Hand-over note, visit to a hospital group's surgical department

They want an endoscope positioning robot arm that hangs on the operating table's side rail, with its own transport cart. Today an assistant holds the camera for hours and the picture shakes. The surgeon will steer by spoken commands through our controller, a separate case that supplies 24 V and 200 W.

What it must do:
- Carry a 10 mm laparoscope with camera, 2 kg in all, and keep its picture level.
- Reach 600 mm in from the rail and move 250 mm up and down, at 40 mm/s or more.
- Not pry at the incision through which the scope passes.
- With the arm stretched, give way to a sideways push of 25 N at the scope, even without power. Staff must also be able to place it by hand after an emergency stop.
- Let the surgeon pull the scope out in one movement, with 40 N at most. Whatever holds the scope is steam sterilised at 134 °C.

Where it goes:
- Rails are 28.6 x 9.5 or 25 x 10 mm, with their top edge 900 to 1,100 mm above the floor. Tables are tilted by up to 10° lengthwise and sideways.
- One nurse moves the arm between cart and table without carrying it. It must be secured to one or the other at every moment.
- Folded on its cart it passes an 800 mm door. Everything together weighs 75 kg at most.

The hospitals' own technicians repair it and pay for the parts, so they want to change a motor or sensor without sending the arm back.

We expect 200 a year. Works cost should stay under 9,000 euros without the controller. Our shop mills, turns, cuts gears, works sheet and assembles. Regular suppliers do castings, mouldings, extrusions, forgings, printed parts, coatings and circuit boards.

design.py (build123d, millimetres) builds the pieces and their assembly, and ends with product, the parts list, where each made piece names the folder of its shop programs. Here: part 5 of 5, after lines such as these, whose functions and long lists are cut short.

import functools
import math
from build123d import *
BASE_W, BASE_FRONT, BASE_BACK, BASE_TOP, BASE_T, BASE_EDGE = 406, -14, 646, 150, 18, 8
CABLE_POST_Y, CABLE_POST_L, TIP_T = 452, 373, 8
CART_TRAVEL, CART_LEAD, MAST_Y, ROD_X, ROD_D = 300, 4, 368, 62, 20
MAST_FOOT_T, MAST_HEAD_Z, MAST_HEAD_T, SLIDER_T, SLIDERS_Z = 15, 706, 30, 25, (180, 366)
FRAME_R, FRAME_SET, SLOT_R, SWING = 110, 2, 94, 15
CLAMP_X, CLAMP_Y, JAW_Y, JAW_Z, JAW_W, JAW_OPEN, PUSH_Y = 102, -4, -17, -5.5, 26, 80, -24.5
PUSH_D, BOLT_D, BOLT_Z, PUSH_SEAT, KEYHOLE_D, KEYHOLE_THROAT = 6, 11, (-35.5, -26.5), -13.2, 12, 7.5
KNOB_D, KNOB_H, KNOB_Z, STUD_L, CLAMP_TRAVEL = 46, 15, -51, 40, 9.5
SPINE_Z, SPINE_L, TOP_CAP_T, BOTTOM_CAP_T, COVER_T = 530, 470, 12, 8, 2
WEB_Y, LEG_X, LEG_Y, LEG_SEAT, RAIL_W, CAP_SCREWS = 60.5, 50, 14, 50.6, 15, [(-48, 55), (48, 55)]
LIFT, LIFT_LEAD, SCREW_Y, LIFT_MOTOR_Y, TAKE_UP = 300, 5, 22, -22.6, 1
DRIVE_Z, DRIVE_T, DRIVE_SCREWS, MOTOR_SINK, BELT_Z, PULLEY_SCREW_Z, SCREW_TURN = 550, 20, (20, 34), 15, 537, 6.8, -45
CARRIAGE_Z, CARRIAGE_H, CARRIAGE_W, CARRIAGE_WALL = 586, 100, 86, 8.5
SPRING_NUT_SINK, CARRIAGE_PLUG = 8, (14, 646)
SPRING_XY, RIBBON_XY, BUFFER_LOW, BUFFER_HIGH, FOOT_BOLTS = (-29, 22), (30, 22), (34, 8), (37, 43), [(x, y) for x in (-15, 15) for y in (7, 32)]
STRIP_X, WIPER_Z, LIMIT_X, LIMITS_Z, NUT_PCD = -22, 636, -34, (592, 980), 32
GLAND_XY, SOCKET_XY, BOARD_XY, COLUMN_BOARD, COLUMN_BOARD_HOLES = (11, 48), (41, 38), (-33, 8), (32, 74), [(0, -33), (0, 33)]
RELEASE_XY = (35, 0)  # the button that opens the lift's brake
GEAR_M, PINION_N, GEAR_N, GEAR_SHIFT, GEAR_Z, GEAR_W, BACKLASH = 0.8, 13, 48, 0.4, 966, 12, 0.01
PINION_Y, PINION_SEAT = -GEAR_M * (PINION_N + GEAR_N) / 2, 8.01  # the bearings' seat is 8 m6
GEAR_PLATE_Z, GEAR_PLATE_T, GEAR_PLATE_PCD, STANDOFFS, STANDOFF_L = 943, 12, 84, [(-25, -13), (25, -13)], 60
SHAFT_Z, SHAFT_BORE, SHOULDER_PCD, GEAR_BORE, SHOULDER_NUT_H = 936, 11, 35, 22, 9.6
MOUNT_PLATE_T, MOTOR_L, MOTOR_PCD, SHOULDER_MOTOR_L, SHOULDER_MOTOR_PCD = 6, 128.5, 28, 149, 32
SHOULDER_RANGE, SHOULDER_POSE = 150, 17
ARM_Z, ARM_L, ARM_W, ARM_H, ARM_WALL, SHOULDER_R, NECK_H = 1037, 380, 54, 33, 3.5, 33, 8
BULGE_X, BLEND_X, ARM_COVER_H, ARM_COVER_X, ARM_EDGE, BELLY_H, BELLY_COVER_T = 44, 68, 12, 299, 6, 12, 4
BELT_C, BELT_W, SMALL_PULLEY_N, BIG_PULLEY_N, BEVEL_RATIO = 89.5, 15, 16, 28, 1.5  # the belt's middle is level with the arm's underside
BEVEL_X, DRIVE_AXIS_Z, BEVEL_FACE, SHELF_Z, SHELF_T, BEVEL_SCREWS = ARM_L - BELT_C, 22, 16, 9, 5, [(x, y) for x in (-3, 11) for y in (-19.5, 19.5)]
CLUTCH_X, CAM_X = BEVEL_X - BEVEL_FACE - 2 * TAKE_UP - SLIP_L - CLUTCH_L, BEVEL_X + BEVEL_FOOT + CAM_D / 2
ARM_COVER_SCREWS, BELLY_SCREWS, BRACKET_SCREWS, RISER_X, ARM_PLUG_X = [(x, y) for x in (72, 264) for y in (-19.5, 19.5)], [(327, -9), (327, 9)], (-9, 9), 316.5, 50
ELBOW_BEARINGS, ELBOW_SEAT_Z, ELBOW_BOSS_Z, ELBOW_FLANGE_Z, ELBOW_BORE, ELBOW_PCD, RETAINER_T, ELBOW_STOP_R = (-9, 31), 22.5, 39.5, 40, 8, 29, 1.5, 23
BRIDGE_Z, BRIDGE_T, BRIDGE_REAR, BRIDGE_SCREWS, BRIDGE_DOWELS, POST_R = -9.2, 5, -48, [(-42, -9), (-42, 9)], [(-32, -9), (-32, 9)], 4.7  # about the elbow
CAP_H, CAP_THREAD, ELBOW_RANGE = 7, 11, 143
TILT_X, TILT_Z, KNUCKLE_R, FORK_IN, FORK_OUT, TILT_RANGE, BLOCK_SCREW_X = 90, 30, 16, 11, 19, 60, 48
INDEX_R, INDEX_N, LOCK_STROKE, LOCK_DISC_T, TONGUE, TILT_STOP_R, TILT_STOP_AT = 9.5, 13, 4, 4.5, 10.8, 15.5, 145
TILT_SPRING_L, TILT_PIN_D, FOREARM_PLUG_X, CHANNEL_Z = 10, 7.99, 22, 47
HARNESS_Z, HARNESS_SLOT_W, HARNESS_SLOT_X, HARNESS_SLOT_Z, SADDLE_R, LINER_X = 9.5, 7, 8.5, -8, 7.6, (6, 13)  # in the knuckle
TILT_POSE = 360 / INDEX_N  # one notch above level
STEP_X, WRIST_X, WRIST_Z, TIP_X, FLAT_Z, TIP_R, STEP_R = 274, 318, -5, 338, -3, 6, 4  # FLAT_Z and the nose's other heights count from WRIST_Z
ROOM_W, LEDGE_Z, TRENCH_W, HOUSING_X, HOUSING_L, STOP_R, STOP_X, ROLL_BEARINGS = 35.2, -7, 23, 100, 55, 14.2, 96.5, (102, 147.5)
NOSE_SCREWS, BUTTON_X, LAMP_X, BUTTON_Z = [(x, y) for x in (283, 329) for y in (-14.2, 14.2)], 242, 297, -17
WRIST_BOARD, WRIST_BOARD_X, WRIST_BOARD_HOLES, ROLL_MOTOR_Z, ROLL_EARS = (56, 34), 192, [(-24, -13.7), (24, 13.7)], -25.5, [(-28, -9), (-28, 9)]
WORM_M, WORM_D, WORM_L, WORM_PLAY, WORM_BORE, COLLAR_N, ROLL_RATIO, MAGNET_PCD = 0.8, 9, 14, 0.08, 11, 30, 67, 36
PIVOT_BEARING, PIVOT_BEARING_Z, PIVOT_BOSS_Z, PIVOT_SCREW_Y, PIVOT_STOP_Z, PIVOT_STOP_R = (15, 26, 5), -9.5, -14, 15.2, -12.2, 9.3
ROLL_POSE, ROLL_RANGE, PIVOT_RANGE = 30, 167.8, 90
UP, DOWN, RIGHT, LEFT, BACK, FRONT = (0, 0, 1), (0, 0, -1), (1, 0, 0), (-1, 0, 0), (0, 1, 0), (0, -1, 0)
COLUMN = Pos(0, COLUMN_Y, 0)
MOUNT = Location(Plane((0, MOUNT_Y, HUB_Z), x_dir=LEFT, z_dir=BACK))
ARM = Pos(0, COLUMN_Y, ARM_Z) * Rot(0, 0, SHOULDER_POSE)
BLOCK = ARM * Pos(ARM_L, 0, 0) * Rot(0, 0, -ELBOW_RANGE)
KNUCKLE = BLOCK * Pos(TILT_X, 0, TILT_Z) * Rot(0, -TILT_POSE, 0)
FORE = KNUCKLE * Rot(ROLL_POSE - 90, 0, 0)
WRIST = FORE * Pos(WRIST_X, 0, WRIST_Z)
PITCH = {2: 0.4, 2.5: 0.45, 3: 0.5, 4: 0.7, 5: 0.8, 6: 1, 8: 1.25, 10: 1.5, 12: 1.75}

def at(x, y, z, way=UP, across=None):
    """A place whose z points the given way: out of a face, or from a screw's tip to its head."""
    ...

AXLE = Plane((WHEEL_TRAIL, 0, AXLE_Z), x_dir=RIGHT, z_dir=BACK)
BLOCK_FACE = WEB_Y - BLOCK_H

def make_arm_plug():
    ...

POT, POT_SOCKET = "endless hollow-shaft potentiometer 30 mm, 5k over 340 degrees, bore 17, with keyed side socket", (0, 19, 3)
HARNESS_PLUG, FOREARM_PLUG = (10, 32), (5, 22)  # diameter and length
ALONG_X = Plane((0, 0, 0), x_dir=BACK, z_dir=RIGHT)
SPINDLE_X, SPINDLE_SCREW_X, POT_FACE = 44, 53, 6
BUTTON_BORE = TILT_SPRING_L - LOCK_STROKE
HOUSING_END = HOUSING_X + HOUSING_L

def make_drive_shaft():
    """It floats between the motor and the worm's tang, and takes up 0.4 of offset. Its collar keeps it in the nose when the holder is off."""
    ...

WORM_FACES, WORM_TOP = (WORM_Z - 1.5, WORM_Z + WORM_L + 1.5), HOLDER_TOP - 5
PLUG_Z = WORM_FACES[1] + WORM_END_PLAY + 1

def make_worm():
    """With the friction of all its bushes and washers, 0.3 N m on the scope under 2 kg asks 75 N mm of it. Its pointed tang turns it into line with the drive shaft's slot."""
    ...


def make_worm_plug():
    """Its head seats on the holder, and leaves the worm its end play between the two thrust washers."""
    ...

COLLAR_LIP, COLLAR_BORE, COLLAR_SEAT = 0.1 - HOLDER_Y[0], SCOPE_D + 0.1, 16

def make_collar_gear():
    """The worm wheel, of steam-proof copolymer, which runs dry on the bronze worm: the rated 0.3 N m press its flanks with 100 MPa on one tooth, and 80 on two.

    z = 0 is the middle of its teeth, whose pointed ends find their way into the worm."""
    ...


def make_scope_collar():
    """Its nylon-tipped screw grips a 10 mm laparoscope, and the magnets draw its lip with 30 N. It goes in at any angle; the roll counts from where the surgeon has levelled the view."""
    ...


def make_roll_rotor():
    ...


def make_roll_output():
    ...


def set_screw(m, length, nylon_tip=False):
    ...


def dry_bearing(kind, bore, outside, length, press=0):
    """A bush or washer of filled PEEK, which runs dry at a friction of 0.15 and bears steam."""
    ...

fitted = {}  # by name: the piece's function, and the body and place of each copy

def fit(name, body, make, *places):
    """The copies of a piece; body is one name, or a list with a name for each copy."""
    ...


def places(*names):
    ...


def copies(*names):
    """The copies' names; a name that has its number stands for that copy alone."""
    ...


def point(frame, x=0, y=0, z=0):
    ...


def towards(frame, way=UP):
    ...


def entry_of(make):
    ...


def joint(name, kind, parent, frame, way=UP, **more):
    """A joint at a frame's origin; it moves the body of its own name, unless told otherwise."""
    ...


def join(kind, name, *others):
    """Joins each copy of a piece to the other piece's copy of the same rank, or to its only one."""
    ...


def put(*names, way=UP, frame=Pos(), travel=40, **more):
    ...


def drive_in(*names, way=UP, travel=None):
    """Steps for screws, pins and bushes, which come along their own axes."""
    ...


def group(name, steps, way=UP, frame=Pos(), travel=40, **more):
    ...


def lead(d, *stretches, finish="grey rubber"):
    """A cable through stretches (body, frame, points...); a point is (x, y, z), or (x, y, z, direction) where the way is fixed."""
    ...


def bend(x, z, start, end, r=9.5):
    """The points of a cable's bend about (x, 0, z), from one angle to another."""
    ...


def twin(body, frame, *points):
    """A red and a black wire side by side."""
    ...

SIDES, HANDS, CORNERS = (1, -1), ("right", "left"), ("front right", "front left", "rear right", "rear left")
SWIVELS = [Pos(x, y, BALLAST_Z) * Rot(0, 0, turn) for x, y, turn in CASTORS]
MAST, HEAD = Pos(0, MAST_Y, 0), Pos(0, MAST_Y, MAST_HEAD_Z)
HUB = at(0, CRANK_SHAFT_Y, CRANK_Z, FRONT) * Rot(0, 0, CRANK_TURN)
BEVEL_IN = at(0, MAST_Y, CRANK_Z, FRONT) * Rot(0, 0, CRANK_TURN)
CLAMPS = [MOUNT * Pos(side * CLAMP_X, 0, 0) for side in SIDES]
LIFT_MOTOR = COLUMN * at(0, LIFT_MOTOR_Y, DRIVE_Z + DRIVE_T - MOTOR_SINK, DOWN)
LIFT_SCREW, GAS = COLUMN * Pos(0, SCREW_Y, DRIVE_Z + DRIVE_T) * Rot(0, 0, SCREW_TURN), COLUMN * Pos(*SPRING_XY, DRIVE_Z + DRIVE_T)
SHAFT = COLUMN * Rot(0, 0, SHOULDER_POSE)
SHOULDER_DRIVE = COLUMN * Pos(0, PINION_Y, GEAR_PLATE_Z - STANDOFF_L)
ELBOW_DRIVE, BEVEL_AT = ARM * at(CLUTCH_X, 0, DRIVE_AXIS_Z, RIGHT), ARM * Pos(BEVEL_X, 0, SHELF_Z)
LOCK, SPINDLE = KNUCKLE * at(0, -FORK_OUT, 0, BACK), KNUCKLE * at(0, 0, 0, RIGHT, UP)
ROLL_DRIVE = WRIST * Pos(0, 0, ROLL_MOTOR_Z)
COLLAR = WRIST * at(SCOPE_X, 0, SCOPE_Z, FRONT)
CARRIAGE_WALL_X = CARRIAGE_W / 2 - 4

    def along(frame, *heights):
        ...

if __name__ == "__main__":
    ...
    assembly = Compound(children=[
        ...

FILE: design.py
        *fit("Worm thrust washer", "scope holder", dry_bearing("thrust washer", 5.1, 9.5, 1), *along(WRIST, WORM_FACES[0] - 1, PLUG_Z - 1)),  # Worm thrust washer
        *fit("Worm plug", "scope holder", make_worm_plug, WRIST),  # Worm plug
        *fit("Worm", "worm", make_worm, WRIST),  # Worm
        *fit("Drive shaft", "worm", make_drive_shaft, WRIST),  # Drive shaft
        *fit("Roll motor output", "worm", make_roll_output, ROLL_DRIVE),  # Roll motor output
        *fit("Roll motor rotor", "roll rotor", make_roll_rotor, ROLL_DRIVE * ALONG_X.location),  # Roll motor rotor
        *fit("Collar gear", "scope collar", make_collar_gear, COLLAR),  # Collar gear
        *fit("Scope collar", "scope collar", make_scope_collar, COLLAR),  # Scope collar
        *fit("Collar set screw", "scope collar", set_screw(5, 6, nylon_tip=True), COLLAR * at(11.1, 0, COLLAR_LIP + 6.5, RIGHT)),  # Collar set screw
        *fit("Arm plug", "cart", make_arm_plug, at(60, 120, BASE_TOP + 15, LEFT)),  # Arm plug
    ])

    bodies = {}
    for name, record in fitted.items():
        for copy, body in zip(copies(name), record["bodies"]):
            bodies.setdefault(body, []).append(copy)

    CRANK_RANGE, CLAMP_RANGE = 360 * CART_TRAVEL / CART_LEAD, 360 * CLAMP_TRAVEL / PITCH[10]
    SHOULDER_ENDS = [90 - SHOULDER_POSE + end * SHOULDER_RANGE for end in (-1, 1)]
    TILT_ENDS, ROLL_ENDS = [end * TILT_RANGE - TILT_POSE for end in (-1, 1)], [end * ROLL_RANGE - ROLL_POSE for end in (-1, 1)]

    joints = [
        *[joint(f"{c} castor", "hinge", "cart", s) for c, s in zip(CORNERS, SWIVELS)],
        *[joint(f"{c} wheel", "hinge", f"{c} castor", s * AXLE.location) for c, s in zip(CORNERS, SWIVELS)],
        joint("crank", "hinge", "cart", HUB, DOWN, range=[0, CRANK_RANGE]),
        joint("lead screw", "hinge", "cart", HEAD, DOWN),
        joint("cart lift", "slide", "cart", MAST * Pos(0, 0, SLIDERS_Z[1]), moves="cradle", range=[0, CART_TRAVEL], holds_by=["Lead nut-1", "Lead screw-1"]),
        *[joint(f"{h} clamp", "screw", "cradle", c * Pos(0, CLAMP_Y, KNOB_Z), pitch=PITCH[10], range=[0, CLAMP_RANGE]) for h, c in zip(HANDS, CLAMPS)],
        *[joint(f"{h} push pin", "slide", "cradle", c * Pos(0, PUSH_Y, KNOB_Z), range=[0, CLAMP_TRAVEL]) for h, c in zip(HANDS, CLAMPS)],
        *[joint(f"{h} jaw", "hinge", "cradle", c * Pos(0, JAW_Y, JAW_Z), LEFT, range=[0, JAW_OPEN + 9]) for h, c in zip(HANDS, CLAMPS)],
        joint("swing", "hinge", "cradle", MOUNT, moves="column", range=[-SWING, SWING], after={"swing lever": 180}, holds_by=["Swing lining-1", "Mount plate-1"]),
        joint("swing lever", "screw", "column", MOUNT * Pos(0, SLOT_R, 0), pitch=PITCH[8], range=[0, 360 * 7], comes_out=True),
        joint("lift", "slide", "column", COLUMN * Pos(0, 0, CARRIAGE_Z), range=[0, LIFT]),
        joint("ball screw", "hinge", "column", LIFT_SCREW),
        joint("lift rotor", "hinge", "column", LIFT_MOTOR, DOWN),
        joint("shoulder", "hinge", "lift", ARM, moves="upper arm", range=SHOULDER_ENDS),
        joint("shoulder pinion", "hinge", "lift", SHOULDER_DRIVE),
        joint("elbow", "hinge", "upper arm", BLOCK, moves="elbow block", range=[0, 2 * ELBOW_RANGE]),
        joint("bevel output", "hinge", "upper arm", BEVEL_AT),
        joint("elbow rotor", "hinge", "upper arm", ELBOW_DRIVE),
        joint("tilt lock", "slide", "elbow block", LOCK, DOWN, range=[0, LOCK_STROKE], after={"elbow": ELBOW_RANGE}),
        joint("tilt", "hinge", "elbow block", KNUCKLE, FRONT, moves="knuckle", range=TILT_ENDS, after={"elbow": ELBOW_RANGE, "tilt lock": LOCK_STROKE}, holds_by=["Lock pin-1", "Knuckle-1"]),
        joint("wrist roll", "hinge", "knuckle", FORE, RIGHT, moves="forearm", range=ROLL_ENDS, holds_by="load"),  # free: the scope in its port sets it
        joint("wrist pivot", "hinge", "forearm", WRIST, moves="scope holder", range=[-PIVOT_RANGE, PIVOT_RANGE], holds_by="load"),  # likewise
        joint("scope roll", "hinge", "scope holder", COLLAR, moves="scope collar", range=[-180, 180]),
        joint("worm", "hinge", "scope holder", WRIST),
        joint("roll rotor", "hinge", "forearm", ROLL_DRIVE, RIGHT),
    ]

    stops = [{"joint": name, "at": end, "between": [first, second]} for name, ends, first, second in (
        ("cart lift", [0], "Mast slider-1", "Lower mast buffer-1"), ("cart lift", [CART_TRAVEL], "Mast slider-2", "Upper mast buffer-1"),
        *[(f"{h} clamp", [0], f"Clamp tip screw-{k + 1}", f"Cart sleeve-{k + 1}") for k, h in enumerate(HANDS)],
        ("swing", [-SWING, SWING], "Swing lever-1", "Mount plate-1"),
        ("lift", [0], "Lift carriage-1", "Lower lift buffer-1"), ("lift", [LIFT], "Lift carriage-1", "Upper lift buffer-1"),
        ("tilt lock", [0], "Tilt pin-1", "Elbow block-1"), ("tilt lock", [LOCK_STROKE], "Tilt button-1", "Elbow block-1"),
        ("tilt", TILT_ENDS, "Knuckle-1", "Tilt stop pin-1"), ("wrist roll", ROLL_ENDS, "Housing stop pin-1", "Spindle stop pin-1"),
        ("wrist pivot", [-PIVOT_RANGE, PIVOT_RANGE], "Pivot stop pin-1", "Pivot retainer-1")) for end in ends]

    couples = [
        {"follows": "lead screw", "drive": "crank", "ratio": 1, "between": ["Mitre output-1", "Mitre input-1"], "unit": True},
        {"follows": "cart lift", "drive": "lead screw", "ratio": CART_LEAD / 360, "between": ["Lead nut-1", "Lead screw-1"], "unit": True},
        {"follows": "ball screw", "drive": "lift", "ratio": -360 / LIFT_LEAD, "between": ["Ball screw-1", "Ball nut-1"], "unit": True},
        {"follows": "lift rotor", "drive": "ball screw", "between": ["Motor pulley-1", "Screw pulley-1"], "belt": "Lift belt-1"},
        {"follows": "shoulder pinion", "drive": "shoulder", "ratio": -GEAR_N / PINION_N, "between": ["Shoulder pinion-1", "Shoulder gear-1"]},
        {"follows": "bevel output", "drive": "elbow", "between": ["Bevel pulley-1", "Elbow pulley-1"], "belt": "Elbow belt-1"},
        {"follows": "elbow rotor", "drive": "bevel output", "ratio": BEVEL_RATIO, "between": ["Bevel input-1", "Bevel output-1"], "unit": True},
        {"follows": "worm", "drive": "scope roll", "ratio": COLLAR_N, "between": ["Worm-1", "Collar gear-1"]},  # the pivot also rolls the wheel round the worm, by 1 in 30, which the controller takes out
        {"follows": "roll rotor", "drive": "worm", "ratio": -ROLL_RATIO, "between": ["Roll motor rotor-1", "Roll motor output-1"], "unit": True},
    ]

    joins = [
        *join("glue", "Bumper strip", "Ballast plate"), *join("glue", "Panel strip", "Deck"), *join("weld", "Tube foot-1", "Handle"), *join("weld", "Tube foot-2", "Handle"),
        *join("weld", "Tube foot-3", "Cable post"), *join("weld", "Post tip", "Cable post"), *join("rests", "Case bottom", "Deck"), *join("rests", "Arm plug", "Base plate"),
        *join("press", "Crank bush", "Front panel"), *join("press", "Slider bush", "Mast slider"), *join("press", "Thrust bush", "Mast head"), *join("press", "Shroud nut", "Rear panel"), *join("glue", "Finger guard", "Mast"),
        *join("rests", "Mount plate", "Cart flange-1"), *join("rests", "Mount plate", "Cart flange-2"), *join("glue", "Swing lining", "Column spine"),  # the push pins bolt the mount to the flanges
        *join("press", "Jaw pin", "Mount plate"), *join("press", "Wiper ring", "Top cap"), *join("glue", "Corner disc", "Top cap"), *join("glue", "Lift sensor strip", "Column spine"),
        *join("press", "Shoulder stop pin", "Shoulder head"), *join("press", "Pinion bush", "Pinion bracket"), *join("press", "Gear plate dowel", "Shoulder head"),
        *join("press", "Harness bush", "Shoulder shaft"), *join("glue", "Harness plug", "Lift carriage", "Upper arm"), *join("glue", "Forearm plug", "Elbow block"), *join("press", "Elbow stop pin", "Elbow block"),
        *join("glue", "Joint potentiometer rotor", "Shoulder shaft", "Elbow shaft"),  # all rotors of potentiometers, the tilt bush and the elbow pulley with a weak compound that a puller breaks
        *join("glue", "Tilt bush", "Elbow block"), *join("press", "Tilt stop pin", "Elbow block"), *join("press", "Lock pin", "Tilt pin"), *join("press", "Knuckle bush", "Knuckle"), *join("glue", "Knuckle liner", "Knuckle"),
        *join("glue", "Small potentiometer rotor", "Tilt bush", "Roll spindle", "Pivot shaft"), *join("glue", "Roll spindle", "Knuckle"),
        *join("press", "Spindle stop pin", "Roll spindle"), *join("press", "Housing stop pin", "Roll housing"), *join("press", "Wrist lamp", "Forearm"),
        *join("press", "Pivot stop pin", "Pivot shaft"), *join("press", "Holder key pin", "Scope holder"), *join("press", "Collar magnet", "Scope holder"), *join("press", "Collar rear bush", "Scope holder"), *join("press", "Collar front bush", "Scope holder"),
        *join("press", "Collar gear", "Scope collar"), *join("press", "Bridge dowel", "Upper arm"),
        *join("press", "Screw bearing inner", "Ball screw"), *join("press", "Shoulder bearing inner", "Shoulder shaft"), *join("press", "Pinion bearing inner", "Shoulder pinion"),
        *join("press", "Elbow bearing inner", "Elbow shaft"), *join("press", "Pivot bearing inner", "Pivot shaft"),
        *join("glue", "Roll bearing outer", "Roll housing"), *join("glue", "Pivot bearing outer", "Nose plate"), *join("glue", "Elbow pulley", "Elbow shaft"),  # with retaining compound, as are these:
        *join("glue", "Shoulder gear", "Shoulder shaft"), *join("glue", "Clutch rotor", "Shoulder motor shaft", "Gear motor shaft"), *join("glue", "Bevel pulley", "Bevel output"),
        *join("glue", "Cage bearing outer", "Pulley cage"), *join("glue", "Cage bearing inner", "Bevel output"),
    ]

    def bearing(name, number, **how):
        return put(f"{name} bearing outer-{number}", f"{name} bearing inner-{number}", **how)

    def unit(number, *names, **how):
        return put(*[f"{name}-{number}" for name in names], **how)

    def belted(belt_name, small_pulley, frame, centres):
        """The flanged pulley is laid into the belt through its wide end, and both go on together."""
        through_loop = [[round(c * centres, 3) for c in towards(frame, RIGHT)], [0, 0, 30]]
        return group(belt_name.lower(), [*put(belt_name), *put(small_pulley, path=through_loop)], DOWN)

    def keyed(name, frame):
        """A key is brought up beside its shaft and pushed into the keyway."""
        return put(name, path=[[round(4 * c, 3) for c in towards(frame, RIGHT)], [0, 0, -60]])

    cart_steps = [
        *put("Base plate"), *put("Ballast plate", way=DOWN), *drive_in("Ballast screw"), *put("Bumper strip", way=DOWN),
        *put("Mast foot"), *drive_in("Lower mast buffer"), *put("Guide rod"), *drive_in("Rod bolt"),
        *group("lower slider", [*put("Mast slider-1"), *put("Slider bush-1", "Slider bush-2")], travel=560),
        *group("upper slider", [*put("Mast slider-2"), *put("Slider bush-3", "Slider bush-4"), *put("Lead nut", "Lead screw", way=DOWN, travel=420), *drive_in("Lead nut screw")], travel=420),
        *group("mast head", [*put("Mast head"), *drive_in("Thrust bush", travel=35), *drive_in("Upper mast buffer")], travel=70), *drive_in("Mast head screw"),
        *put("Thrust washer", travel=45), *put("Lead screw lock nut"), *put("Mitre box", "Mitre input", "Mitre output"), *drive_in("Mitre box screw"),
        *group("rear panel", [*put("Rear panel"), *drive_in("Shroud nut")], travel=660), *drive_in("Rear panel screw"), *put("Side panel"), *group("front panel", [*put("Front panel"), *drive_in("Crank bush")]),
        *put("Crank shaft", way=FRONT, travel=400), *put("Crank set screw-1", frame=BEVEL_IN, way=RIGHT, travel=20),
        *group("deck", [*put("Deck"), *put("Panel strip", way=DOWN), *group("handle", [*put("Handle"), *put("Tube foot-1", "Tube foot-2", way=DOWN)]), *drive_in("Handle screw"),
                        *put("Deck stud", way=DOWN), *put("Corner post", way=DOWN)], travel=680), *drive_in("Base bolt"),
        *[step for k in range(4) for step in put(f"Castor stem-{k + 1}", f"Castor hood-{k + 1}", f"Castor wheel-{2 * k + 1}", f"Castor wheel-{2 * k + 2}", way=DOWN)],
        *put("Crank arm", "Crank cap", "Crank pivot", "Crank grip", way=FRONT), *put("Crank set screw-2", frame=HUB, way=RIGHT, travel=20),
        *group("mast", [*put("Mast"), *put("Mast doubler", way=FRONT), *drive_in("Doubler screw"), *put("Finger guard", way=FRONT), *put("Cradle beam", way=BACK), *drive_in("Beam screw"), *put("Cradle arm"), *drive_in("Cradle screw"), *put("Cart flange"), *drive_in("Flange screw"),
                        *group("post", [*put("Cable post"), *put("Tube foot-3", way=DOWN), *put("Post tip")]), *drive_in("Post screw")], BACK, travel=120),
        *drive_in("Mast screw"), *put("Mast shroud", way=BACK, travel=120), *drive_in("Shroud screw"),
    ]

    def motor_steps(number, motor, frame, side):
        return [*put(f"{side} motor plate"), *put(motor, f"{motor} shaft", frame=frame, way=DOWN), *drive_in(f"{side} motor screw"),
                *unit(number, "Clutch coil", "Clutch rotor", frame=frame), *drive_in(f"{side} clutch screw"),
                *unit(number, "Slip coupling input", "Slip coupling output", frame=frame), *slip_screw(2 * number - 1)]

    def slip_screw(number):
        return put(f"Slip coupling screw-{number}", frame=places("Slip coupling screw")[number - 1], travel=20)

    shoulder_steps = [
        *put("Shoulder head"), *drive_in("Shoulder stop pin"), *drive_in("Gear plate dowel", travel=30),
        # The shaft stands on its flange while a sleeve presses each bearing on by its inner ring; the outer rings then slide into the head.
        *group("shoulder spindle", [*put("Shoulder shaft"), *bearing("Shoulder", 2, way=DOWN, travel=100), *put("Shoulder spacer", way=DOWN, travel=90), *bearing("Shoulder", 1, way=DOWN, travel=70)], travel=100),
        *drive_in("Shoulder keeper washer", "Shoulder bearing keeper"), *keyed("Shoulder key", SHAFT), *put("Shoulder gear", way=DOWN, travel=60), *put("Shoulder lock nut", way=DOWN),
        *group("gear plate", [*put("Gear plate"), *bearing("Pinion", 1), *bearing("Pinion", 2), *put("Shoulder pinion"),
                              *group("pinion bracket", [*put("Pinion bracket"), *drive_in("Pinion bush")]), *drive_in("Pinion bracket screw")], DOWN, travel=55),
        *drive_in("Gear plate screw"), *unit(1, "Joint potentiometer", "Joint potentiometer rotor", way=DOWN), *drive_in("Shoulder sensor screw", "Motor standoff"),
        *group("shoulder motor", motor_steps(1, "Shoulder motor", SHOULDER_DRIVE, "Shoulder"), DOWN, travel=70), *drive_in("Standoff screw"), *slip_screw(2),
        *put("Gas spring cylinder", "Gas spring rod", way=DOWN),
    ]

    column_steps = [
        *put("Column spine"), *drive_in("Swing insert", "Swing lining"), *put("Lift rail", way=FRONT, travel=60), *drive_in("Rail screw"), *put("Lift sensor strip", "Limit switch", way=FRONT, travel=60), *drive_in("Limit switch screw"),
        *put("Rail block", way=DOWN, travel=170), *group("carriage", [*put("Lift carriage"), *drive_in("Sensor wiper"), *put("Harness plug-1", way=FRONT)], FRONT, travel=60), *drive_in("Rail block screw", travel=45),
        *put("Ball screw", "Ball nut", way=DOWN, travel=430), *drive_in("Ball nut screw"),
        *group("lift drive", [*put("Drive plate"), *bearing("Screw", 1), *bearing("Screw", 2), *drive_in("Screw keeper washer", "Screw bearing keeper", "Lower lift buffer"),
                              *put("Lift motor", "Lift brake", "Lift encoder", "Lift rotor", travel=50), *drive_in("Lift motor screw")], DOWN, travel=150),
        *drive_in("Drive plate screw"), *put("Ball screw lock nut", way=DOWN), *put("Screw pulley", "Slip hub", way=DOWN),
        *belted("Lift belt", "Motor pulley", COLUMN * Pos(0, LIFT_MOTOR_Y, 0) * Rot(0, 0, 90), SCREW_Y - LIFT_MOTOR_Y), *drive_in("Pulley set screw"),
        *put("Lift foot", travel=330), *drive_in("Lift foot screw"), *put("Lift tube", travel=330), *group("shoulder", shoulder_steps, travel=490),
        *drive_in("Lift tube screw", "Gas spring nut"),
        *group("bottom cap", [*put("Bottom cap"), *drive_in("Cable gland", "Hand control socket", "Lift release button", "Board standoff"), *put("Column board"), *drive_in("Column board screw")], DOWN),
        *drive_in("Bottom cap screw"), *group("top cap", [*put("Top cap"), *put("Wiper ring"), *drive_in("Upper lift buffer")], travel=70), *drive_in("Top cap screw", "Corner disc"),
        *put("Column cover", way=FRONT, travel=110), *drive_in("Column cover screw"),
    ]

    upper_arm_steps = [
        *put("Upper arm"), *put("Harness grommet", "Harness plug-2"), *drive_in("Bridge dowel"), *bearing("Elbow", 2, way=DOWN, travel=60), *put("Elbow shaft", travel=60), *put("Elbow circlip-1", way=DOWN, travel=50),
        *put("Elbow spacer", way=DOWN, travel=50), *put("Bearing retainer", way=DOWN), *unit(2, "Joint potentiometer", "Joint potentiometer rotor", way=DOWN), *drive_in("Elbow sensor screw", travel=40),
        *keyed("Elbow key", BLOCK), *put("Elbow pulley", way=DOWN), *put("Elbow circlip-2", way=DOWN), *bearing("Elbow", 1, way=DOWN),
        *group("elbow motor", [*motor_steps(2, "Gear motor", ELBOW_DRIVE, "Elbow"), *put("Bevel box", "Bevel input", "Bevel output", frame=ELBOW_DRIVE)], travel=55),
        *drive_in("Motor plate screw"), *belted("Elbow belt", "Bevel pulley", ARM, BELT_C),
        *group("elbow bridge", [*put("Elbow bridge"), *put("Elbow wave spring")], DOWN), *drive_in("Bridge screw"), *group("pulley cage", [*put("Pulley cage"), *bearing("Cage", 1)], DOWN),
        *drive_in("Belt eccentric", "Eccentric screw", "Bevel box screw", travel=35), *slip_screw(4), *put("Belly cover", way=DOWN), *drive_in("Belly screw"),
    ]

    wrist_steps = [
        *put("Nose plate"),
        *group("pivot shaft", [*put("Pivot shaft"), *bearing("Pivot", 1, frame=WRIST, way=DOWN), *put("Pivot circlip", frame=WRIST, way=DOWN), *drive_in("Pivot stop pin")], DOWN, WRIST),
        *put("Pivot retainer", frame=WRIST, way=DOWN), *drive_in("Pivot retainer screw"),
        *unit(3, "Small potentiometer", "Small potentiometer rotor", frame=WRIST, way=DOWN), *put("Small sensor screw-3", frame=WRIST, way=DOWN),
    ]

    knuckle_steps = [
        *put("Knuckle"), *drive_in("Knuckle bush", "Knuckle liner", way=DOWN, travel=35), *unit(1, "Small potentiometer", "Small potentiometer rotor", frame=LOCK), *put("Small sensor screw-1", frame=LOCK),
        *put("Roll spindle", frame=SPINDLE), *drive_in("Spindle screw", "Spindle stop pin"), *put("Roll wave washer", frame=SPINDLE, travel=50),
        *group("roll housing", [*put("Roll housing"), *drive_in("Housing stop pin"), *bearing("Roll", 1, frame=SPINDLE), *put("Roll spacer", frame=SPINDLE), *bearing("Roll", 2, frame=SPINDLE)], frame=SPINDLE, travel=55),
        *put("Roll circlip", frame=SPINDLE), *unit(2, "Small potentiometer", "Small potentiometer rotor", frame=SPINDLE), *put("Small sensor screw-2", frame=SPINDLE),
    ]

    holder_steps = [
        *put("Scope holder"), *drive_in("Collar thrust washer", "Collar rear bush", "Collar front bush", travel=30), *drive_in("Collar magnet", "Holder key pin"),
        *put("Worm thrust washer-1", frame=WRIST), *put("Worm", frame=WRIST, travel=60), *put("Worm thrust washer-2", frame=WRIST), *put("Worm plug", frame=WRIST),
    ]

    forearm_steps = [
        *put("Forearm"), *put("Roll motor", "Roll motor rotor", "Roll motor output", frame=FORE), *drive_in("Roll motor screw", travel=35), *drive_in("Wrist button", "Wrist lamp", "Forearm side screw"),
        *put("Wrist board", frame=FORE), *drive_in("Wrist board screw"), *put("Drive shaft", frame=FORE),
        *group("wrist", wrist_steps, frame=FORE), *drive_in("Nose screw"),
        *group("holder", holder_steps, frame=WRIST), *drive_in("Holder thumb screw"), *group("knuckle", knuckle_steps, frame=FORE), *drive_in("Housing screw"),
        *put("Forearm cover", frame=FORE), *drive_in("Forearm cover screw", "Rear cover screw"),
    ]

    elbow_steps = [
        *put("Elbow block"), *drive_in("Elbow stop pin", "Elbow side screw"), *group("forearm", forearm_steps, RIGHT, KNUCKLE, 50), *drive_in("Tilt bush", "Tilt stop pin", travel=25),
        *group("tilt pin", [*put("Tilt pin"), *drive_in("Lock pin", way=DOWN)], DOWN, LOCK, 50), *drive_in("Tilt spring", "Tilt button", "Tilt button screw"),
    ]

    mount_steps = [*put("Mount plate"), *put("Right jaw", "Left jaw", frame=MOUNT), *drive_in("Jaw pin"), *drive_in("Cart sleeve", way=DOWN)]

    # The clamps are finished with the arm on the cart, to which their push pins then lock it.
    clamp_steps = [*[step for name in ("Push spring", "Push pin", "Clamp knob") for k, side in enumerate(SIDES) for step in put(f"{name}-{k + 1}", path=[[0, -50, 0], [-150 * side, 0, 0]])],
                   *drive_in("Clamp tip screw", travel=30), *put("Rail hook"), *drive_in("Hook screw")]

    arm_steps = [
        *column_steps, *group("upper arm", upper_arm_steps), *drive_in("Shoulder screw", "Harness bush", travel=45),
        *group("arm cover", [*put("Arm cover"), *drive_in("Shoulder cap", "Arm button")]), *drive_in("Arm cover screw"),
        *group("elbow", elbow_steps, travel=70), *drive_in("Elbow block screw"), *put("Forearm plug"), *put("Elbow cap"), *drive_in("Elbow cap screw"),
        *group("collar", [*put("Scope collar"), *drive_in("Collar gear", way=DOWN), *drive_in("Collar set screw")], frame=COLLAR, travel=30),
        *group("mount", mount_steps, BACK, travel=70), *drive_in("Hub wave spring", "Hub lid", "Hub screw"), *put("Swing bearing race", "Swing bearing washer", frame=MOUNT), *drive_in("Swing lever"),
    ]

    # Every screw that is not under a lock nut goes in with medium thread locker, but for the hand screws and the holder's plug.
    order = [*cart_steps, *group("arm", arm_steps, travel=400), *clamp_steps, *put("Case bottom", "Case lid", travel=140), *put("Arm plug", path=[[0, 0, 60], [220, 0, 0]])]

    # Electrics. The controller, in a case of its own, is left out. Its stop button and watchdog open the motor relay and the brakes' rail.
    # Rails: 24 V 1 A for the clutches and the regulator, which stays live after a stop, and 24 V 1 A for the brakes; both are fused in the controller and come through the arm cable.
    # 5 V 0.3 A from the switching regulator on the column board, for encoders and potentiometers.
    # That 5 V and its ground return to the controller on two sense wires without load, against which it reads every potentiometer.
    # Lift motor, held to 1.2 A: amplifier 1, arm cable, column board, motor lead.
    # Brakes of lift (0.3 A), shoulder and elbow (0.15 A each): transistor Q1 of the column board, the last two through the flat cable; all close without power.
    # Lift encoder, sensor strip and limit switches: their leads to the column board, then the controller's inputs. The hand control's socket likewise.
    # Shoulder and elbow motors, 1.5 A (2.5 A peak): amplifiers 2 and 3, column board, flat cable, arm harness, which also takes their encoders and potentiometers.
    # Both clutches, 0.25 A each: transistor Q2, which the arm button and the wrist button switch through Q3, without the controller, and so after a stop too.
    # The release button in the column's foot feeds the lift's brake from the clutches' rail through Q4 while it is held; a diode keeps the two rails apart.
    # Without any power, the arm is pushed aside through the two slip couplings.
    # Roll motor, 0.2 A: amplifier 4, forearm harness, wrist board, which also takes its encoder, the wrist's potentiometers, the wrist button and the lamp.
    # The harness parts at three plugs: in the carriage, under the arm cover and under the elbow cap.
    WORLD, TOP = Pos(), SPINE_Z + 11
    PLUG_XY, PLUG_AXIS, PLUG_HALF = (CARRIAGE_WALL_X - HARNESS_PLUG[0] / 2 - 1, CARRIAGE_PLUG[0]), SHELF_Z + HARNESS_PLUG[0] / 2 + 1, HARNESS_PLUG[1] / 2
    FROM_CARRIAGE, FROM_ARM_PLUG = (*PLUG_XY, CARRIAGE_PLUG[1] + PLUG_HALF, UP), (ARM_PLUG_X + PLUG_HALF, 0, PLUG_AXIS, RIGHT)
    MOTOR_SOCKET, SHOULDER_DRIVE_Z, UNDER_BRIDGE = MOUNT_PLATE_T + MOTOR_L + 5, GEAR_PLATE_Z - STANDOFF_L, BRIDGE_Z - BRIDGE_T + 1.6
    ELBOW_POT_Z, BLOCK_PLUG_AXIS = ELBOW_SEAT_Z - RETAINER_T - POT_SOCKET[2], CHANNEL_Z + 1 + FOREARM_PLUG[0] / 2
    HANK_Y, HANK_Z, HANK_TURNS = CABLE_POST_Y + 20, 866, 5
    hank = [((119 - 9 * t) * math.cos(2 * math.pi * t), HANK_Y, HANK_Z + (98 - 11 * t) * math.sin(2 * math.pi * t)) for t in (k / 8 for k in range(1, 8 * HANK_TURNS))]
    cables = [
        lead(10, ("column", COLUMN, (*GLAND_XY, SPINE_Z, DOWN), (*GLAND_XY, SPINE_Z - 62, DOWN)),
             ("cradle", WORLD, (45, 565, 300), (130, 525, 195), (205, 500, 225), (256, 480, 292), (275, 465, 380), (262, 450, 510), (260, 440, 620), (238, 435, 715), (185, 440, 775), (135, 460, 825), *hank,
              (72, 452, 850), (95, 425, 825), (165, 390, 785), (225, 380, 743), (268, 365, 665)),
             ("cart", WORLD, (261, 350, 572), (218, 330, 478), (202, 305, 388), (206, 280, 290), (224, 240, 215), (205, 185, 190), (165, 125, 195),
              (110, 60, 195), (20, 55, 185), (-40, 130, 175), (10, 235, 165), (110, 245, 160), (160, 185, 160), (120, 125, 163), (60, 120, BASE_TOP + 15, LEFT)), finish="black rubber"),
        lead(4, ("column", COLUMN, (*GLAND_XY, SPINE_Z - 4, UP), (-3, 48, TOP + 1, LEFT), (-26, 36, TOP))),
        lead(2.5, ("column", COLUMN, (*SOCKET_XY, SPINE_Z, UP), (33, 44, TOP + 2), (0, 42, TOP + 5), (-26, 33, TOP))),
        lead(1.5, ("column", COLUMN, (*RELEASE_XY, SPINE_Z, UP), (38, 16, TOP + 2), (31, 31, TOP + 4), (12, 38, TOP + 5), (-12, 35, TOP + 4), (-19, 25, TOP))),
        lead(3, ("column", COLUMN, (-36, -12, TOP), (-43, -24, DRIVE_Z + 6, UP), (-43, -24, 592, UP), (-20, LIFT_MOTOR_Y, 615, RIGHT))),
        lead(2, ("column", COLUMN, (-39, -10, TOP), (-45, -20, DRIVE_Z + 6, UP), (-45, -20, 615, UP), (-19, LIFT_MOTOR_Y, 643, RIGHT))),
        lead(2.5, ("column", COLUMN, (-33, -15, TOP), (-39, -28, DRIVE_Z + 6, UP), (-39, -28, 635, UP), (-19, LIFT_MOTOR_Y, 661, RIGHT))),
        lead(2, ("column", COLUMN, (-38, 34, TOP), (LIMIT_X, 52, DRIVE_Z + 4, UP), (LIMIT_X, WEB_Y - 2, LIMITS_Z[0] - 13, UP))),
        lead(2, ("column", COLUMN, (-35, 34, TOP), (-27, 53, DRIVE_Z + 4, UP), (-27, WEB_Y - 2, 600, UP), (LIMIT_X, WEB_Y - 2, 640, UP), (LIMIT_X, WEB_Y - 2, LIMITS_Z[1] - 13, UP))),
        lead(1.5, ("column", COLUMN, (-32, 34, TOP), (STRIP_X, 53, DRIVE_Z + 4, UP), (STRIP_X, WEB_Y - 1, WIPER_Z - 15, UP))),
        lead(1, ("column", COLUMN, (-26, 10, TOP), (-19, 38, TOP + 4), (14, 53, DRIVE_Z + 4, (1, 0, 1)), (RIBBON_XY[0], WEB_Y - 1.5, 600, UP), (RIBBON_XY[0], WEB_Y - 1.5, 795, UP)),
             ("lift", COLUMN, (RIBBON_XY[0], BLOCK_FACE + 2, 795, DOWN), (RIBBON_XY[0], BLOCK_FACE + 2, WIPER_Z + 8, DOWN), (RIBBON_XY[0] - 2, BLOCK_FACE - 6, WIPER_Z, FRONT), (30, 23, 622, FRONT), (*PLUG_XY, CARRIAGE_PLUG[1] - PLUG_HALF, UP))),
        lead(5, ("lift", COLUMN, FROM_CARRIAGE, (*RIBBON_XY, 680, UP), (*RIBBON_XY, 720, UP), (*RIBBON_XY, 860, UP), (0, 0, SHAFT_Z - 6, UP)),
             ("upper arm", ARM, (-1.5, 0, 3, UP), (13.5, 0, 18, RIGHT), (ARM_PLUG_X - PLUG_HALF, 0, PLUG_AXIS, RIGHT))),
        lead(3, ("lift", COLUMN, FROM_CARRIAGE, (RIBBON_XY[0], RIBBON_XY[1] - 4, 680, UP), (RIBBON_XY[0], RIBBON_XY[1] - 4, 699, UP), (27.5, 14.5, 709), (20, 4, 713), (9, -11.5, 711), (2, -21.5, 714.5), (0, PINION_Y, SHOULDER_DRIVE_Z - MOUNT_PLATE_T - SHOULDER_MOTOR_L - 5, UP))),
        lead(2, ("lift", COLUMN, FROM_CARRIAGE, (RIBBON_XY[0] + 3.5, RIBBON_XY[1], 680, UP), (RIBBON_XY[0] + 3.5, RIBBON_XY[1], 830, UP), (24, 4, 880), (3, PINION_Y + 18.5, SHOULDER_DRIVE_Z + 10.5, LEFT))),
        lead(2, ("lift", COLUMN, FROM_CARRIAGE, (RIBBON_XY[0], RIBBON_XY[1] + 3.5, 680, UP), (RIBBON_XY[0], RIBBON_XY[1] + 3.5, 860, UP), (18, 34, 925), (7, 33, GEAR_PLATE_Z - POT_SOCKET[2] - 1, LEFT), (0, POT_SOCKET[1], GEAR_PLATE_Z - POT_SOCKET[2], FRONT))),
        lead(4, ("upper arm", ARM, FROM_ARM_PLUG, (74.5, -2, 17.9, (1, -0.6, 0.8)), (78, -7, 24.8, (0, -0.6, 0.8)), (81.5, -12, 31.7, (1, -0.6, 0.8)), (90, -14, 34.6, RIGHT), (116, -19, 36.5, RIGHT), (CLUTCH_X + 10, -19, 36.5, RIGHT))),
        lead(3, ("upper arm", ARM, FROM_ARM_PLUG, (CLUTCH_X - MOTOR_SOCKET, 0, DRIVE_AXIS_Z, RIGHT))),
        lead(2, ("upper arm", ARM, (CLUTCH_X - 12, -19, 36.5, RIGHT), (CLUTCH_X + 7, -13.5, 35.5, RIGHT))),
        *twin("upper arm", ARM, (CLUTCH_X + 10, -19, 36.5, RIGHT), (264, -8, 36.5, RIGHT), (ARM_COVER_X - 4, 0, 38.3, RIGHT)),
        lead(3, ("upper arm", ARM, (CLUTCH_X + 10, -19, 36.5, RIGHT), (264, -11, 36.5, RIGHT), (300, -10, 36.5, RIGHT), (312, -7.5, 32), (RISER_X, -2.5, 21), (RISER_X, 0, SHELF_Z, DOWN),
              *bend(RISER_X + 9.5, UNDER_BRIDGE + 9.5, 180, 270), *bend(ARM_L - 7.3, UNDER_BRIDGE + 9.5, 270, 360)),
             ("elbow block", BLOCK, *bend(7.3, BLOCK_PLUG_AXIS - 9.5, 180, 90), (FOREARM_PLUG_X - FOREARM_PLUG[1] / 2, 0, BLOCK_PLUG_AXIS, RIGHT))),
        lead(3, ("elbow block", BLOCK, *bend(FOREARM_PLUG_X + FOREARM_PLUG[1] / 2, BLOCK_PLUG_AXIS + 9.5, 270, 340), *bend(51.5, 55.5, 160, 20), *bend(76, 44.1, 200, 270 + TILT_POSE)),  # this arch gives and takes what the tilt needs
             ("knuckle", KNUCKLE, (LINER_X[0], 0, HARNESS_Z, RIGHT), (24, 0, HARNESS_Z, RIGHT), (34, 0, HARNESS_Z / 2, (5, 0, -6)), (SPINDLE_X, 0, 0, RIGHT), (HOUSING_X, 0, 0, RIGHT)),
             ("forearm", FORE, (HOUSING_END + 5.5, 0, 0, RIGHT), (WRIST_BOARD_X - 20, 0, LEDGE_Z + 4, RIGHT))),
        lead(1.5, ("upper arm", ARM, (RISER_X + 1.5, 0, SHELF_Z - 1, DOWN), (RISER_X + 8, 0, 2, RIGHT), (ARM_L - 42, 0, 9), (ARM_L - POT_SOCKET[1] - 8, 0, ELBOW_POT_Z, RIGHT), (ARM_L - POT_SOCKET[1], 0, ELBOW_POT_Z, RIGHT))),
        lead(1.2, ("knuckle", KNUCKLE, (9, POT_FACE + 2.5, 4), (14.5, POT_FACE + 0.5, 6.7), (15.5, 2.2, 7.8), (24, 0, 7.4, RIGHT))),
        lead(1.5, ("forearm", FORE, (WRIST_BOARD_X - 20, -5, LEDGE_Z + 4, LEFT), (HOUSING_END + 4.4, -7, 4, LEFT))),
        lead(2, ("forearm", FORE, (WRIST_BOARD_X + 22, 0, LEDGE_Z + 4, RIGHT), (235, 2, -12), (WRIST_X - 66, 0, WRIST_Z + ROLL_MOTOR_Z, RIGHT))),
        *twin("forearm", FORE, (WRIST_BOARD_X + 22, -4, LEDGE_Z + 4, RIGHT), (234, -1, -9), (BUTTON_X, -6.5, BUTTON_Z, FRONT)),
        *twin("forearm", FORE, (WRIST_BOARD_X + 22, 3, LEDGE_Z + 4, RIGHT), (262, 0, -14), (288, -3, -19.5), (LAMP_X, -13, BUTTON_Z, FRONT)),
        lead(1.5, ("forearm", FORE, (WRIST_BOARD_X + 22, 6, LEDGE_Z + 4, RIGHT), (262, 5, -14), (WRIST_X - 8, 6, WRIST_Z + PIVOT_BOSS_Z - 2.5, RIGHT))),
    ]

    product = {
        "name": "AESOP 3000 endoscope positioner on its cart",
        "yearly": 200,
        "pieces": {name: entry_of(record["make"]) for name, record in fitted.items()},
        "bodies": bodies,
        "joins": joins,
        "joints": joints,
        "stops": stops,
        "bends": [["Wiper ring-1", "Lift tube-1"]],
        "couples": couples,
        "followers": [
            *[{"joint": f"{h} push pin", "between": [f"Push pin-{k + 1}", f"Clamp knob-{k + 1}"], "toward": -1} for k, h in enumerate(HANDS)],
            *[{"joint": f"{h} jaw", "between": [f"{h.title()} jaw-1", f"Push pin-{k + 1}"], "toward": -1} for k, h in enumerate(HANDS)]],
        "springs": [
            *[{"copy": f"Push spring-{k + 1}", "from": ["cradle", point(c, 0, PUSH_Y, PUSH_SEAT)], "to": [f"{h} push pin", point(c, 0, PUSH_Y, BOLT_Z[1])]} for k, (h, c) in enumerate(zip(HANDS, CLAMPS))],
            {"copy": "Tilt spring-1", "from": ["elbow block", point(LOCK, z=2 * FORK_OUT - LOCK_STROKE)], "to": ["tilt lock", point(LOCK, z=2 * FORK_OUT + BUTTON_BORE)]}],
        "drives": [
            {"joint": "lift", "by": ["Lift motor-1", "Lift rotor-1"], "rated": 150, "peak": 160, "speed": 50, "brake": True},  # what the slip hub passes on at its highest setting
            {"joint": "shoulder", "by": ["Shoulder motor-1", "Shoulder motor shaft-1"], "rated": 10, "peak": 16, "speed": 20, "brake": True},
            {"joint": "elbow", "by": ["Gear motor-1", "Gear motor shaft-1"], "rated": 6, "peak": 7, "speed": 25, "brake": True},
            {"joint": "scope roll", "by": ["Roll motor-1", "Roll motor rotor-1"], "rated": 0.3, "peak": 0.5, "speed": 30}],
        "tools": [{"on": "Scope collar-1", "at": point(COLLAR), "payload_kg": 2}],
        "cables": cables,
        "order": order,
        "show": [
            {"move": {"lift": 200, "elbow": 70, "shoulder": 25}, "seconds": 1.5},
            {"move": {"tilt lock": LOCK_STROKE}, "seconds": 0.2},
            {"move": {"tilt": -TILT_POSE, "elbow": 190, "shoulder": 50}, "seconds": 1.2},
            {"move": {"tilt lock": 0}, "seconds": 0.2},
            {"move": {"lift": 120, "shoulder": 85, "elbow": 110, "wrist roll": -40, "wrist pivot": 65, "scope roll": 90}, "seconds": 1.5},
            {"move": {"lift": 260, "shoulder": 40, "elbow": 200, "wrist roll": 20, "wrist pivot": -65, "scope roll": -90}, "seconds": 1.6}],
        "spec": {"grams": 72000, "volts": 24, "watts": 200},
    }
